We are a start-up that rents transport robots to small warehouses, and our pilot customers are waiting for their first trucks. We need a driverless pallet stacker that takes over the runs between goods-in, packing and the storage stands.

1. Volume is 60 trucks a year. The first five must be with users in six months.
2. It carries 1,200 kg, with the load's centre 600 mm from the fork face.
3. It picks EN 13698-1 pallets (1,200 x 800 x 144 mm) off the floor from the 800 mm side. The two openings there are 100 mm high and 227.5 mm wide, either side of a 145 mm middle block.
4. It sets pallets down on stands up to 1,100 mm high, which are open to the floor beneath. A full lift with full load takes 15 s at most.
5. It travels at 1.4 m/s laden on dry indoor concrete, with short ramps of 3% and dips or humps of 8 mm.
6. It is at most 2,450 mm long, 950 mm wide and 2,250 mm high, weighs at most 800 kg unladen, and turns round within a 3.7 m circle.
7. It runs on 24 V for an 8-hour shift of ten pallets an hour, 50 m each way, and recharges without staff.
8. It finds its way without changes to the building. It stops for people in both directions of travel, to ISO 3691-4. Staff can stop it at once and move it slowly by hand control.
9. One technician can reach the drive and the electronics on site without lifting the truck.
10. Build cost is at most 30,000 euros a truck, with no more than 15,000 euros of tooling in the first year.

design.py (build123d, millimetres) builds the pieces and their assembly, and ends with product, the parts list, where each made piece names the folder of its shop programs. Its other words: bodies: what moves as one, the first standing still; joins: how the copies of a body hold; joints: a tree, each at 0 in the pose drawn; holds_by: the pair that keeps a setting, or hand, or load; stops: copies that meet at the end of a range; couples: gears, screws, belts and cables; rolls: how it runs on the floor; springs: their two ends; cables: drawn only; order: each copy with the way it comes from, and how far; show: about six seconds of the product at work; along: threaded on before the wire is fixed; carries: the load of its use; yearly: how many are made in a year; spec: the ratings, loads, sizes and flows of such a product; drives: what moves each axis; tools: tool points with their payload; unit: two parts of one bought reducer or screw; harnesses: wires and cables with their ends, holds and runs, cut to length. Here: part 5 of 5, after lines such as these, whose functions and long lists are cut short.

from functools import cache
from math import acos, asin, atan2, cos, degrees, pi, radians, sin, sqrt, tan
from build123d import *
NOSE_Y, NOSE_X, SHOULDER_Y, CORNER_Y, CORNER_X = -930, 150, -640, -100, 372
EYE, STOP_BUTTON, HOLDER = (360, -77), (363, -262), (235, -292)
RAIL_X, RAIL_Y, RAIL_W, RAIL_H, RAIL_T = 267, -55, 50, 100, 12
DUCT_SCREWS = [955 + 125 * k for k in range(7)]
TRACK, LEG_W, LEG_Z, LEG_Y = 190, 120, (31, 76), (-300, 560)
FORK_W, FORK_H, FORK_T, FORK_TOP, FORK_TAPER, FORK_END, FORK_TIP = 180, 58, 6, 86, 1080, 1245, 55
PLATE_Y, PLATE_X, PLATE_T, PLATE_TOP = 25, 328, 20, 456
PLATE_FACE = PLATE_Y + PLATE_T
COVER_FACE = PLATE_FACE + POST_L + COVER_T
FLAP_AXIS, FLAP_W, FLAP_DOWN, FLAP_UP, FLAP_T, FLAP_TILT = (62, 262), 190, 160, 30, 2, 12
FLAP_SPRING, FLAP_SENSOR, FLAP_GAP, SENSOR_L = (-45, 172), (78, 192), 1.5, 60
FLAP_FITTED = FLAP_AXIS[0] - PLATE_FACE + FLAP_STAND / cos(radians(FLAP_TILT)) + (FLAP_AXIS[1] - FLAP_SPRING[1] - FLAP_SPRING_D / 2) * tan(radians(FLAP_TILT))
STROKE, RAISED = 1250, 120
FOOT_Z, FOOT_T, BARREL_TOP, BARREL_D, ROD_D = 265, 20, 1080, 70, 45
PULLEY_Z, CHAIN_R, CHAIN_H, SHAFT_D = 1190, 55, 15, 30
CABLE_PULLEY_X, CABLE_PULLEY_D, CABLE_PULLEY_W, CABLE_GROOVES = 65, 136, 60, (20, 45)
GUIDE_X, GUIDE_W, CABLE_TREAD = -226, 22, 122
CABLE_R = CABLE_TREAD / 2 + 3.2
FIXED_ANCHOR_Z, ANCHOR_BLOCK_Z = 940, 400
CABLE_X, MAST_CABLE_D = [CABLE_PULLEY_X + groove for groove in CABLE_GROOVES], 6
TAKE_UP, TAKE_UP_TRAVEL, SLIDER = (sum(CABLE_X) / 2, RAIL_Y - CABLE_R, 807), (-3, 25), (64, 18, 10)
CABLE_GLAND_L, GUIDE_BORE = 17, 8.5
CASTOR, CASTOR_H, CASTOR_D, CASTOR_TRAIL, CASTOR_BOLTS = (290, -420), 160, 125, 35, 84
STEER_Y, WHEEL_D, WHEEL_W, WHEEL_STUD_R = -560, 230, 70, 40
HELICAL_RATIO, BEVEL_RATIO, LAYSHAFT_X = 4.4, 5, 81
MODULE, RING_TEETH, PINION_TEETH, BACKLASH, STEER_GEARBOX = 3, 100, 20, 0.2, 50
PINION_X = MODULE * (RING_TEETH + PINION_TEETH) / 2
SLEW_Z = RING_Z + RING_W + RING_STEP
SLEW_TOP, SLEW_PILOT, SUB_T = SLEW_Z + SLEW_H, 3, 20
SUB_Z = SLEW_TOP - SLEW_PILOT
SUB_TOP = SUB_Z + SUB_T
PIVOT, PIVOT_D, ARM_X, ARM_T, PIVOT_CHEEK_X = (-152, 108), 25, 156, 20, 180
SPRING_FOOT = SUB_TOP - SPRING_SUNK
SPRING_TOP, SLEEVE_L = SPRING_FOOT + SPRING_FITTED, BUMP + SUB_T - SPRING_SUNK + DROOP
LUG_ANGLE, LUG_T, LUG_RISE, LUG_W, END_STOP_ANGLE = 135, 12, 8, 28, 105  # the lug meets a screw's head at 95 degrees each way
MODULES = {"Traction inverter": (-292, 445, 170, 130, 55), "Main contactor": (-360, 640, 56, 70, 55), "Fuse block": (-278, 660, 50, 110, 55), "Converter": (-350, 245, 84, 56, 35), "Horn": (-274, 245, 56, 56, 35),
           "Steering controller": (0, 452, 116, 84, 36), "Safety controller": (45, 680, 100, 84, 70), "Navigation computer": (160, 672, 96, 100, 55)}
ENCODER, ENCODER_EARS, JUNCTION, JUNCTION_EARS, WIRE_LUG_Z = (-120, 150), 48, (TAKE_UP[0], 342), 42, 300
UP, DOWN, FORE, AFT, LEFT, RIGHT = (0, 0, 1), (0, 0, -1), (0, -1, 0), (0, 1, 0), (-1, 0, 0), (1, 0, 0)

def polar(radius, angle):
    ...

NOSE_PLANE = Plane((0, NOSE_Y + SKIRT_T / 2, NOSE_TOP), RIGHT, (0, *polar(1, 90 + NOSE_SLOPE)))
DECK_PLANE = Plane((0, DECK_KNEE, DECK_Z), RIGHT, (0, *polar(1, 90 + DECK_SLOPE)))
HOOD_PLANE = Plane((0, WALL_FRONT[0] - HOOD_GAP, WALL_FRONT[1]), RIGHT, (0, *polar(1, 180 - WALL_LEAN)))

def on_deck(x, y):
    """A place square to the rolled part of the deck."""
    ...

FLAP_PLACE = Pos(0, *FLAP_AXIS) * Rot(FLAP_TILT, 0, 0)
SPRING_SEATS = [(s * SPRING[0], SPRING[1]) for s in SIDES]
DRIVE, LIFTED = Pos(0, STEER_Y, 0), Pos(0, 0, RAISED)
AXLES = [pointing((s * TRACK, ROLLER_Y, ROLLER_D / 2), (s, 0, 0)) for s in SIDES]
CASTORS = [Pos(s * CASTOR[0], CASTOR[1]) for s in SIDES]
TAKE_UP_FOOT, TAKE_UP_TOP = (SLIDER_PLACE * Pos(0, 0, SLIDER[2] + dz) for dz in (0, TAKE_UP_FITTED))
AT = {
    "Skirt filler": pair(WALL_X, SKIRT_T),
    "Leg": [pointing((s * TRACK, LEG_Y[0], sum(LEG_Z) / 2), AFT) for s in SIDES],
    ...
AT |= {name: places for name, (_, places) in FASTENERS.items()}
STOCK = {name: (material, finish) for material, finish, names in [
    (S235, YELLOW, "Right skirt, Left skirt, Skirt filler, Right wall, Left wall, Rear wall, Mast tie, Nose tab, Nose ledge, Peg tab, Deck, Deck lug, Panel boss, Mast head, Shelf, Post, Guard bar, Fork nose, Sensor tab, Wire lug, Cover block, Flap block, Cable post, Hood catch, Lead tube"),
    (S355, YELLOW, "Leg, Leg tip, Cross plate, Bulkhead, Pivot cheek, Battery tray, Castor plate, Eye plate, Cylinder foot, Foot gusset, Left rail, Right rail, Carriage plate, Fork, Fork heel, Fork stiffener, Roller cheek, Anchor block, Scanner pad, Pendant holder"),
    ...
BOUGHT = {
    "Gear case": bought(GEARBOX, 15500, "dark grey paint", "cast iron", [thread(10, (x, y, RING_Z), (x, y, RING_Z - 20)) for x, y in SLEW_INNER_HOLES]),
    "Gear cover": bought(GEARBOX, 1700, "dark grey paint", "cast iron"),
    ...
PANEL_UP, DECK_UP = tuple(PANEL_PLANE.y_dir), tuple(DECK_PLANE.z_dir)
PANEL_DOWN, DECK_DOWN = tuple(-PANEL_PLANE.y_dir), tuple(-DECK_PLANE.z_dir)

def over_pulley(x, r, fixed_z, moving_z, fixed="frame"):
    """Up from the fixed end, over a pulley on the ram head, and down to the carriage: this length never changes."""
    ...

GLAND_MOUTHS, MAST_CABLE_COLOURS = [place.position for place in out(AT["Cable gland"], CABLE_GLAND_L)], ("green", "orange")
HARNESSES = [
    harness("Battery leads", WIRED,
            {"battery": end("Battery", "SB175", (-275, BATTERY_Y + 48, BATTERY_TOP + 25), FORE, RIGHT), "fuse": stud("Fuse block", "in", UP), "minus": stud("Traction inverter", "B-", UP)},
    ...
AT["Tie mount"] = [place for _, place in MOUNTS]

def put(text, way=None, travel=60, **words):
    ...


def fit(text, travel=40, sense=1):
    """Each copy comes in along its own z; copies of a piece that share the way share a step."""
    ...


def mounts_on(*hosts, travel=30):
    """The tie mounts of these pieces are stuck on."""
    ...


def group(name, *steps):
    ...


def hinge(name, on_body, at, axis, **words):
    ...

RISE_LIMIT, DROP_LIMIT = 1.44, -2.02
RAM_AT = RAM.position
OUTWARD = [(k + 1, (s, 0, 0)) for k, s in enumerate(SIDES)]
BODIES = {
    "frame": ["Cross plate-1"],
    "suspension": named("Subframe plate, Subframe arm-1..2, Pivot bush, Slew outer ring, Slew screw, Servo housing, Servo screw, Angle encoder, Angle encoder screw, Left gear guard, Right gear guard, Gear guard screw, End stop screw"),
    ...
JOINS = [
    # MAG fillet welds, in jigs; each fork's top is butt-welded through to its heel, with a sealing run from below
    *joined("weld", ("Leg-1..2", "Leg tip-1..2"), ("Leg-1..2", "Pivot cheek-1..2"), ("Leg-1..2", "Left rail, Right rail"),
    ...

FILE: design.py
ORDER = sum([
    # chassis weldment: the core's rails are straightened and gauged, and its pivot bores reamed in line, before walls and skirts close its sides
    group("chassis core", put("Cross plate"), put("Leg-1..2", DOWN), put("Leg tip-1..2", AFT), put("Pivot cheek-1..2", UP, 300), put("Left rail, Right rail", UP, 300), put("Cylinder foot", AFT), put("Foot gusset-1..2", UP, 100),
          put("Bulkhead", FORE), fit("Post-7..10"), put("Castor plate", DOWN), put("Battery tray", UP, 500), put("Rear wall", UP, 600), put("Mast tie", UP, 200), put("Guard bar-1..2", FORE)),
    put("@chassis core"), put("Left wall", LEFT, 200), put("Left skirt", LEFT, 450),
    put("Cable post", RIGHT), put("Right wall", RIGHT, 200), put("Right skirt", RIGHT, 450), put("Nose floor", DOWN, 80), put("Skirt filler", UP), put("Eye plate", UP), put("Nose tab-1..2, Nose ledge-1..2", UP), put("Peg tab-1..4", FORE), fit("Post-1..4"),
    put("Peg grommet-1..4", tuple(HOOD_PLANE.z_dir), 20), fit("Bulkhead grommet, Tray grommet, Wall grommet", 250), mounts_on("Right wall", "Bulkhead", "Left skirt", travel=250), mounts_on("Pivot cheek", travel=100),
    # load rollers and castors
    *[group(f"load roller {k}", put(f"Load roller-{k}"), put(f"Roller bearing outer-{2 * k - 1}, Roller bearing inner-{2 * k - 1}", way), put(f"Roller bearing outer-{2 * k}, Roller bearing inner-{2 * k}", tuple(-Vector(way))))
      + put(f"@load roller {k}", UP, 100) + put(f"Roller spacer-{2 * k - 1}..{2 * k}", UP) for k, way in OUTWARD],
    fit("Roller axle", 130), fit("Axle circlip", 15),
    *[put(f"Castor top-{k}, Castor fork-{k}, Castor wheel-{2 * k - 1}..{2 * k}", DOWN, 170) for k in (1, 2)], fit("Castor screw"),
    # rear scanner, height encoder and cylinder
    put("Scanner pad", AFT, 130), put("Scanner body-2, Scanner head-2", AFT, 130), fit("Rear scanner screw", 45), put("Height encoder", AFT, 130), fit("Height encoder screw"),
    put("Cylinder barrel, Cylinder rod, Piston seal, Rod wiper", path=[[0, 0, 25], [0, 200, 0]]), fit("Barrel screw"), put("Port adaptor", FORE),
    # the pump leads are clipped to the bulkhead before the drive hides it
    *[put(f"Pump clip-{k}, Pump clip liner-{k}", FORE) for k in (1, 2, 3)], fit("Clip screw-1..3"),
    # drive module
    group("gearbox", put("Gear case, Gear cover, Layshaft, Layshaft bearing-1..2, Wheel shaft, Taper roller bearing-1..2, Shaft seal"), put("Drive rim, Drive tyre", LEFT, 150), fit("Wheel nut"), put("Ring gear", UP)),
    group("motor", put("Motor housing, Motor stator, Motor rotor, Motor bearing-1..2, Brake body, Brake disc, Motor encoder"), put("Motor key", RIGHT, 20), put("Input pinion", DOWN), fit("Input pinion screw", 70)),
    group("servo", put("Servo housing, Servo output, Servo rotor"), put("Pinion key", (*polar(1, 180 / PINION_TEETH), 0), 20)),
    group("drive", put("Subframe plate"), put("Subframe arm-1..2", DOWN), fit("Pivot bush"), put("Slew outer ring, Slew inner ring", DOWN, 300), fit("Slew screw", 60),
          put("@servo", UP, 100), fit("Servo screw", 250), put("Steering pinion", DOWN, 40), put("Pinion circlip", DOWN, 20), put("@gearbox", DOWN, 300),
          put("@motor", UP, 140), fit("Motor screw", 100), put("Lug spacer", UP, 250), put("Steering lug", (*polar(1, LUG_ANGLE), 0), 200), fit("Steering lug screw, End stop screw", 120),
          put("Angle encoder, Angle shaft", UP, 100), fit("Angle encoder screw"), put("Sensor pinion", DOWN), fit("Pinion set screw", 20),
          put("Left gear guard", LEFT, 250), put("Right gear guard", RIGHT, 250), fit("Gear guard screw"),
          # Each bolt spans its free spring, and its nut winds the spring down and cages it on the bench. Here the springs are put at their fitted length
          put("Drive spring-1..2", UP), put("Rise stop-1..2", UP, 170), put("Stop washer-3..4", UP), put("Spring bracket-1..2", UP, 140), fit("Stop bolt", 250), put("Stop sleeve-1..2", DOWN, 100), put("Stop washer-1..2", DOWN, 70), fit("Stop nut", 70)),
    put("@drive", path=[[0, -30, 0], [0, 0, 100], [0, -195, 0], [0, 0, 900]]),
    *[put(f"Pivot pin-{k}", path=[[-85 * s, 0, 0], [0, 0, -200]]) + put(f"Pivot circlip-{k}", path=[[60 * s, 0, 0], [0, 0, -200]]) for k, (s, _, _) in OUTWARD],
    # on stands the wheel hangs free, and the brackets are screwed on or taken off without spring force
    fit("Bracket screw", 130),
    # carriage
    *[group(f"fork {k}", put(f"Fork-{k}"), put(f"Lead tube-{k}", DOWN), put(f"Fork stiffener-{2 * k - 1}..{2 * k}", DOWN), put(f"Fork nose-{k}, Sensor tab-{k}", DOWN)) for k in (1, 2)],
    *[group(f"mast roller {k}", put(f"Mast roller-{k}"), put(f"Mast bearing outer-{k}, Mast bearing inner-{k}", LEFT if k < 3 else RIGHT)) for k in (1, 2, 3, 4)],
    *[group(f"anchor {k}", put(f"Chain anchor-{k}"), put(f"Anchor lock nut-{k}", DOWN)) for k in (1, 2)],
    group("flap", put("Pallet flap"), fit("Flap seat screw, Flap seat nut")),
    group("carriage", put("Carriage plate"), put("Fork heel", AFT), put("@fork 1", AFT, 80), put("@fork 2", AFT, 80), put("Heel gusset-1..2, Roller cheek-1..2, Anchor block, Wire lug", FORE), fit("Roller stub"), put("Cover block-1..2, Post-5..6, Flap block", AFT), mounts_on("Fork", "Carriage plate"),
          *[put(f"@mast roller {k}", LEFT if k < 3 else RIGHT) for k in (1, 2, 3, 4)], fit("Stub circlip, Pad shim, Side pad, Flap sensor, Spring seat screw"),
          put("Sensor nut-3, Sensor nut-5", DOWN), fit("Tip sensor", 60, -1), fit("Sensor nut-1..2, Sensor nut-4, Sensor nut-6", 60),
          put("Flap spring", AFT), put("@flap", AFT), fit("Flap pivot screw", 25), put("Junction box", FORE), fit("Junction screw"), put("Carriage cover", AFT), fit("Cover screw, Cover side screw"),
          put("@anchor 2", UP, 100), fit("Anchor nut-2", 400)),
    put("@carriage", UP, 1750),
    # ram head and fixed chain anchor
    group("sheave", put("Chain pulley"), put("Sheave bearing outer, Sheave bearing inner", RIGHT)),
    group("ram head", put("Ram head"), put("@sheave", UP, 100), put("Cross shaft", LEFT, 170), fit("Ram set screw-1"), put("Guide roller", LEFT), put("Guide circlip", LEFT), put("Cable pulley", RIGHT, 70), put("Cable keeper", RIGHT, 70), fit("Keeper screw")),
    put("@ram head", UP, 700), fit("Ram set screw-2"),
    put("@anchor 1", path=[[0, 0, 60], [0, -200, 0]]), put("Anchor nut-1", path=[[0, 0, -35], [0, -200, 0]]),
    # mast head
    group("signal housing", put("Signal housing"), put("Beacon", UP), put("Beacon screw", path=[[0, 0, -35], [0, -100, 0]]), put("Tail lamp, Aerial", AFT), fit("Tail lamp screw, Socket nut-2", 20)),
    group("mast head", put("Mast head"), put("Shelf", UP), fit("Shelf grommet"), mounts_on("Mast head"), put("@signal housing", UP), fit("Housing screw"), put("Spot bracket", DOWN), fit("Spot bracket screw"), put("Spot body, Spot lens-1..2", FORE), fit("Spot screw")),
    put("@mast head", FORE, 120), fit("Head screw"),
    group("zone switch", put("Zone bracket"), put("Zone sensor", AFT), fit("Zone sensor screw")), put("@zone switch", FORE), fit("Zone bracket screw"),
    # power pack and electrics
    group("power pack", put("Pack manifold, Pack motor"), fit("Pump motor screw", 220), put("Pack plate", AFT), fit("Manifold screw")), put("@power pack", path=[[0, -20, 0], [-14, 0, 0], [0, 0, 650]]), fit("Pack screw", 300),
    group("electronics", put("Electronics plate"), mounts_on("Electronics plate"), put(", ".join(MODULES), FORE), fit("Module screw, Board spacer"), put("IO board", FORE), fit("Board screw")),
    put("@electronics", UP, 700), put("Plate screw", path=[[0, -90, 0], [0, 0, 700]]),
    group("front scanner", put("Scanner bracket"), put("Scanner body-1, Scanner head-1", FORE), fit("Front scanner screw")), put("@front scanner", UP, 300), fit("Scanner foot screw"),
    group("charging plate", put("Charging block"), put("Power contact-1..2, Pilot contact-1..4", RIGHT), put("Contact post", LEFT), fit("Contact screw, Pilot screw, Contact nut, Pilot nut, Lug washer, Lug nut, Pilot lug nut")),
    put("@charging plate", RIGHT), put("Rub strip", RIGHT, 100), put("Blanking plate", LEFT), fit("Charging block washer, Charging block screw, Strip screw, Blanking screw, Side lamp, Lamp screw"),
    group("slider", put("Cable slider"), fit("Cable gland")),
    group("tensioner", put("Tensioner screw"), put("Tensioner washer", DOWN, 140), put("Tensioner spring", DOWN, 140), put("@slider", DOWN, 100), put("Tensioner nut", DOWN)),
    put("@tensioner", UP, 150), fit("Slider stop screw", 300),
    put("Pump clip-4, Pump clip liner-4", path=[[0, -40, 0], [-30, 0, 0], [0, -220, 0]]), put("Clip screw-4", path=[[0, -40, 0], [-30, 0, 0], [0, -220, 0]]),
    put("Motor clip-1, Motor clip liner-1", LEFT), put("Motor clip-2, Motor clip liner-2", RIGHT), fit("Motor clip screw"),
    put("Battery", path=[[0, 0, 545], [0, -600, 0]]), fit("Battery screw"),
    # deck and covers
    group("nose lamp", put("Lamp plate"), put("Nose lamp", FORE), fit("Nose lamp screw, Nose lamp nut")), put("@nose lamp", FORE), fit("Lamp plate screw"),
    group("panel", put("Control panel"), put("Display", DECK_UP), fit("Display screw, Push button, Selector, Key switch, Panel nut-1..7", 50)),
    group("deck", put("Deck"), put("Deck lug-1..2, Panel boss-1..4, Hood catch", DOWN), put("Pendant holder", UP), put("Tongue seal, Panel seal", DECK_DOWN), put("@panel", DECK_DOWN), put("Pendant socket", DECK_UP), fit("Panel screw, Stop button, Panel nut-8..9, Socket nut-1", 50),
          mounts_on("Deck", "Display")),
    put("@deck", path=[list(DECK_PLANE.z_dir * 25), [0, 0, 125], [0, -700, 0]]), put(f"Duct spacer-1..{len(DUCT_SCREWS)}", RIGHT), put("Cable duct", RIGHT), fit("Duct screw, Eye bolt, Deck screw", 30),
    put("Signal lid", FORE), fit("Lid screw"), put("Guard", path=[[0, -5, 0], [-700, 0, 0]]), fit("Guard washer"),
    *[put(f"Guard screw-{2 * k - 1}..{2 * k}", path=[[0, -40, 0], [300 * s, 0, 0]]) for k, (s, _, _) in OUTWARD],  # from the sides, clear of spot and pendant holder
    put("Nose cover", tuple(NOSE_PLANE.z_dir), 15), fit("Nose cover screw"),
    group("hood", put("Hood"), put("Hood block-1..4", tuple(-HOOD_PLANE.z_dir)), fit("Hood peg", 30, -1)),
    put("@hood", path=[list(HOOD_PLANE.z_dir * 14), [0, *polar(400, 193)]]), fit("Hood washer, Hood screw"), put("Pendant", tuple(on_deck(*HOLDER).z_dir)),
], [])

product = {
    "name": "Driverless pallet stacker",
    "yearly": 60,
    "pieces": {name: {"folder": name.lower().replace(" ", "_"), "material": material, "finish": finish} for name, (material, finish) in STOCK.items()} | BOUGHT,
    "bodies": BODIES,
    "joins": JOINS,
    "joints": [
        hinge("suspension", "frame", (0, *PIVOT), LEFT, range=[DROP_LIMIT, RISE_LIMIT]),
        hinge("steering", "suspension", (0, STEER_Y, SLEW_Z), UP, range=[-90, 90]),
        hinge("traction", "steering", (0, STEER_Y, WHEEL_D / 2), RIGHT),
        hinge("layshaft", "steering", (LAYSHAFT_X, STEER_Y, WHEEL_D), UP),
        hinge("traction rotor", "steering", (0, STEER_Y, SLEW_TOP), UP),
        hinge("steering pinion", "suspension", (PINION_X, STEER_Y, SUB_Z), UP),
        hinge("steering rotor", "suspension", (PINION_X, STEER_Y, SUB_TOP + 120), UP),
        hinge("angle pinion", "suspension", (-PINION_X, STEER_Y, SUB_Z), UP),
        {"name": "lift", "type": "slide", "on": "frame", "moves": "carriage", "at": [0, RAIL_Y, ANCHOR_BLOCK_Z], "axis": UP, "range": [-RAISED, STROKE - RAISED]},
        {"name": "ram", "type": "slide", "on": "frame", "moves": "ram", "at": [0, RAIL_Y, BARREL_TOP], "axis": UP, "range": [-RAISED / 2, (STROKE - RAISED) / 2]},
        hinge("chain pulley", "ram", RAM_AT, RIGHT),
        hinge("cable pulley", "ram", RAM_AT + (CABLE_PULLEY_X, 0, 0), RIGHT),
        hinge("guide roller", "ram", RAM_AT + (GUIDE_X, 0, 0), RIGHT),
        {"name": "cable tensioner", "type": "slide", "on": "frame", "moves": "cable tensioner", "at": TAKE_UP, "axis": UP, "range": TAKE_UP_TRAVEL, "holds_by": "load"},
        hinge("pallet flap", "carriage", (LIFTED * FLAP_PLACE).position, RIGHT, range=[-FLAP_TILT, 0]),
        *[hinge(f"mast roller {k + 1}", "carriage", place.position, RIGHT) for k, place in enumerate(AT["Mast bearing outer"])],
        *[hinge(f"load roller {k + 1}", "frame", place.position, RIGHT) for k, place in enumerate(AXLES)],
        *[hinge(f"castor swivel {k + 1}", "frame", place.position + (0, 0, CASTOR_H - 20), UP) for k, place in enumerate(CASTORS)],
        *[hinge(f"castor wheel {k + 1}", f"castor swivel {k + 1}", place.position + (0, CASTOR_TRAIL, CASTOR_D / 2), RIGHT) for k, place in enumerate(CASTORS)],
    ],
    "stops": [
        {"joint": "suspension", "at": RISE_LIMIT, "between": ["Subframe plate-1", "Rise stop-1"]},
        {"joint": "suspension", "at": DROP_LIMIT, "between": ["Subframe plate-1", "Stop washer-1"]},
        {"joint": "ram", "at": -RAISED / 2, "between": ["Cylinder rod-1", "Cylinder barrel-1"]},
        {"joint": "ram", "at": (STROKE - RAISED) / 2, "between": ["Cylinder rod-1", "Cylinder barrel-1"]},
        {"joint": "pallet flap", "at": 0, "between": ["Pallet flap-1", "Flap block-1"]},
        {"joint": "pallet flap", "at": -FLAP_TILT, "between": ["Pallet flap-1", "Carriage plate-1"]},
        *[{"joint": "cable tensioner", "at": at, "between": ["Cable slider-1", f"Slider stop screw-{k + 1}"]} for k, at in enumerate(TAKE_UP_TRAVEL)],
    ],
    "couples": [
        {"follows": "layshaft", "drive": "traction", "ratio": BEVEL_RATIO, "between": ["Layshaft-1", "Wheel shaft-1"], "unit": True},
        {"follows": "traction rotor", "drive": "layshaft", "ratio": -HELICAL_RATIO, "between": ["Input pinion-1", "Layshaft-1"], "unit": True},
        {"follows": "steering pinion", "drive": "steering", "ratio": -RING_TEETH / PINION_TEETH, "between": ["Steering pinion-1", "Ring gear-1"]},
        {"follows": "steering rotor", "drive": "steering pinion", "ratio": STEER_GEARBOX, "between": ["Servo rotor-1", "Servo output-1"], "unit": True},
        {"follows": "angle pinion", "drive": "steering", "ratio": -RING_TEETH / PINION_TEETH, "between": ["Sensor pinion-1", "Ring gear-1"]},
        {"follows": "lift", "drive": "ram", "ratio": 2, "cable": True},
    ],

    "springs": [
        *[{"copy": f"Drive spring-{k + 1}", "from": ["suspension", [x, y, SPRING_FOOT]], "to": ["frame", [x, y, SPRING_TOP]]} for k, (x, y) in enumerate(SPRING_SEATS)],
        {"copy": "Flap spring-1", "from": ["carriage", [FLAP_SPRING[0], PLATE_FACE, FLAP_SPRING[1] + RAISED]], "to": ["pallet flap", [FLAP_SPRING[0], PLATE_FACE + FLAP_FITTED, FLAP_SPRING[1] + RAISED]]},
        {"copy": "Tensioner spring-1", "from": ["cable tensioner", list(TAKE_UP_FOOT.position)], "to": ["frame", list(TAKE_UP_TOP.position)]},
    ],
    "rolls": {"along": FORE, "driven_by": "traction",
              "wheels": [["traction", "Drive tyre-1"], *[[f"load roller {k}", f"Load roller-{k}"] for k in (1, 2)], *[[f"castor wheel {k}", f"Castor wheel-{2 * k}"] for k in (1, 2)]]},
    # Traction: 4.8 N m (12.5 peak) x 22 x 0.95. Steering: 0.95 N m (2 peak) x 250 x 0.8. Ram: 60 bore at 105 bar (relief 120), 8.5 l/min.
    "drives": [
        {"joint": "traction", "by": ["Motor stator-1", "Motor rotor-1"], "rated": 100, "peak": 260, "speed": 815, "brake": True},
        {"joint": "steering", "by": ["Servo housing-1", "Servo rotor-1"], "rated": 190, "peak": 400, "speed": 72},
        {"joint": "ram", "by": ["Cylinder barrel-1", "Cylinder rod-1"], "rated": 29600, "peak": 33900, "speed": 50, "brake": True},  # what holds it is the check valve
    ],
    "tools": [{"on": "Fork-2", "at": [TRACK - FORK_W / 2 + 20, COVER_FACE + 600, FORK_TOP + RAISED], "payload_kg": 1200}],  # the load's centre lies between the forks
    "carries": [{"on": ["Fork-1", "Fork-2"], "newtons": 11800}],
    # Rails. Battery 24 V, 85 A: SB175 plug, battery leads, fuse block; the ON switch wakes it (deck loom); the flank contacts charge it (charging leads), and are dead until the pilots meet.
    #   Power, 150 A fuse, main contactor: the inverter feeds the traction motor (80 A, 200 A peak; with its brake and screened encoder cable: traction motor loom) and the pump (130 A for seconds: pump leads).
    #   Steering, 20 A fuse: the steering controller feeds the servo (14 A: steering leads).
    #   Control, 10 A fuse: the inverter's logic, and the converter, 24 V 8 A on the same negative, for IO board, safety controller and computer (body loom).
    # The safety controller reads the stop buttons, the key switch, reset and the pendant's enabling buttons (deck loom), and the scanners and the speed, angle and height encoders (body loom).
    #   Its outputs alone feed the contactor, both torque enables, the lowering valve and the brake coil: a stop cuts them all, the valve shuts and the brake falls in.
    #   It switches the scanners' fields by speed, direction and steering angle. With the forks under 160 the carriage or a pallet can hide the rear scanner: it then allows only 0.3 m/s forks first, as in manual mode.
    #   With the forks raised above 300 it allows only 0.3 m/s and 10 degrees of steering, until the tilt test sets the final limits. Laden, it never allows more than 1.4 m/s.
    # The computer finds the truck's place from both scanners' range data (Ethernet, body loom), with wheel travel and steering angle between the scans.
    # The IO board drives lamps, spot, beacon and horn, and reads switches and sensors (body, deck, mast and battery signal looms, flap and fork tip feeds).
    # CAN links inverter, IO board, steering controller, safety controller and computer by twisted pairs; the two at its ends terminate it. Screens are earthed at the controllers.
    "cables": [
        {"d": CHAIN_H, "finish": "blackened steel", "through": over_pulley(0, CHAIN_R, FIXED_ANCHOR_Z + PLATE_T + 59, ANCHOR_BLOCK_Z + PLATE_T + 59)},
        *[{"d": MAST_CABLE_D, "finish": f"{colour} plastic", "through": over_pulley(mouth.X, CABLE_R, mouth.Z, JUNCTION[1] + 40 + CABLE_GLAND_L, "cable tensioner")} for mouth, colour in zip(GLAND_MOUTHS, MAST_CABLE_COLOURS)],
        # the height encoder's draw wire
        {"d": 1, "finish": "stainless steel", "through": [["frame", [ENCODER[0], RAIL_Y, ENCODER[1] + 52], UP], ["carriage", [ENCODER[0], RAIL_Y, WIRE_LUG_Z + RAISED], UP]]},
    ],
    "harnesses": HARNESSES,
    "order": ORDER,
    "show": [
        {"move": {"traction": -200}, "seconds": 0.6},
        {"move": {"ram": -RAISED / 2}, "seconds": 0.5},
        {"move": {"traction": -360}, "seconds": 1.1},
        {"move": {"ram": 60}, "seconds": 0.6},
        {"move": {"traction": 180}, "light": True, "seconds": 1.2},
        {"move": {"ram": (STROKE - RAISED) / 2, "steering": 90}, "seconds": 1.8},
        {"move": {"ram": 0, "steering": 0}, "seconds": 1.5},
    ],
    "spec": {"grams": 755000, "size": [None, FORK_END - NOSE_Y, 2000], "volts": 24, "run_hours": 8},
}
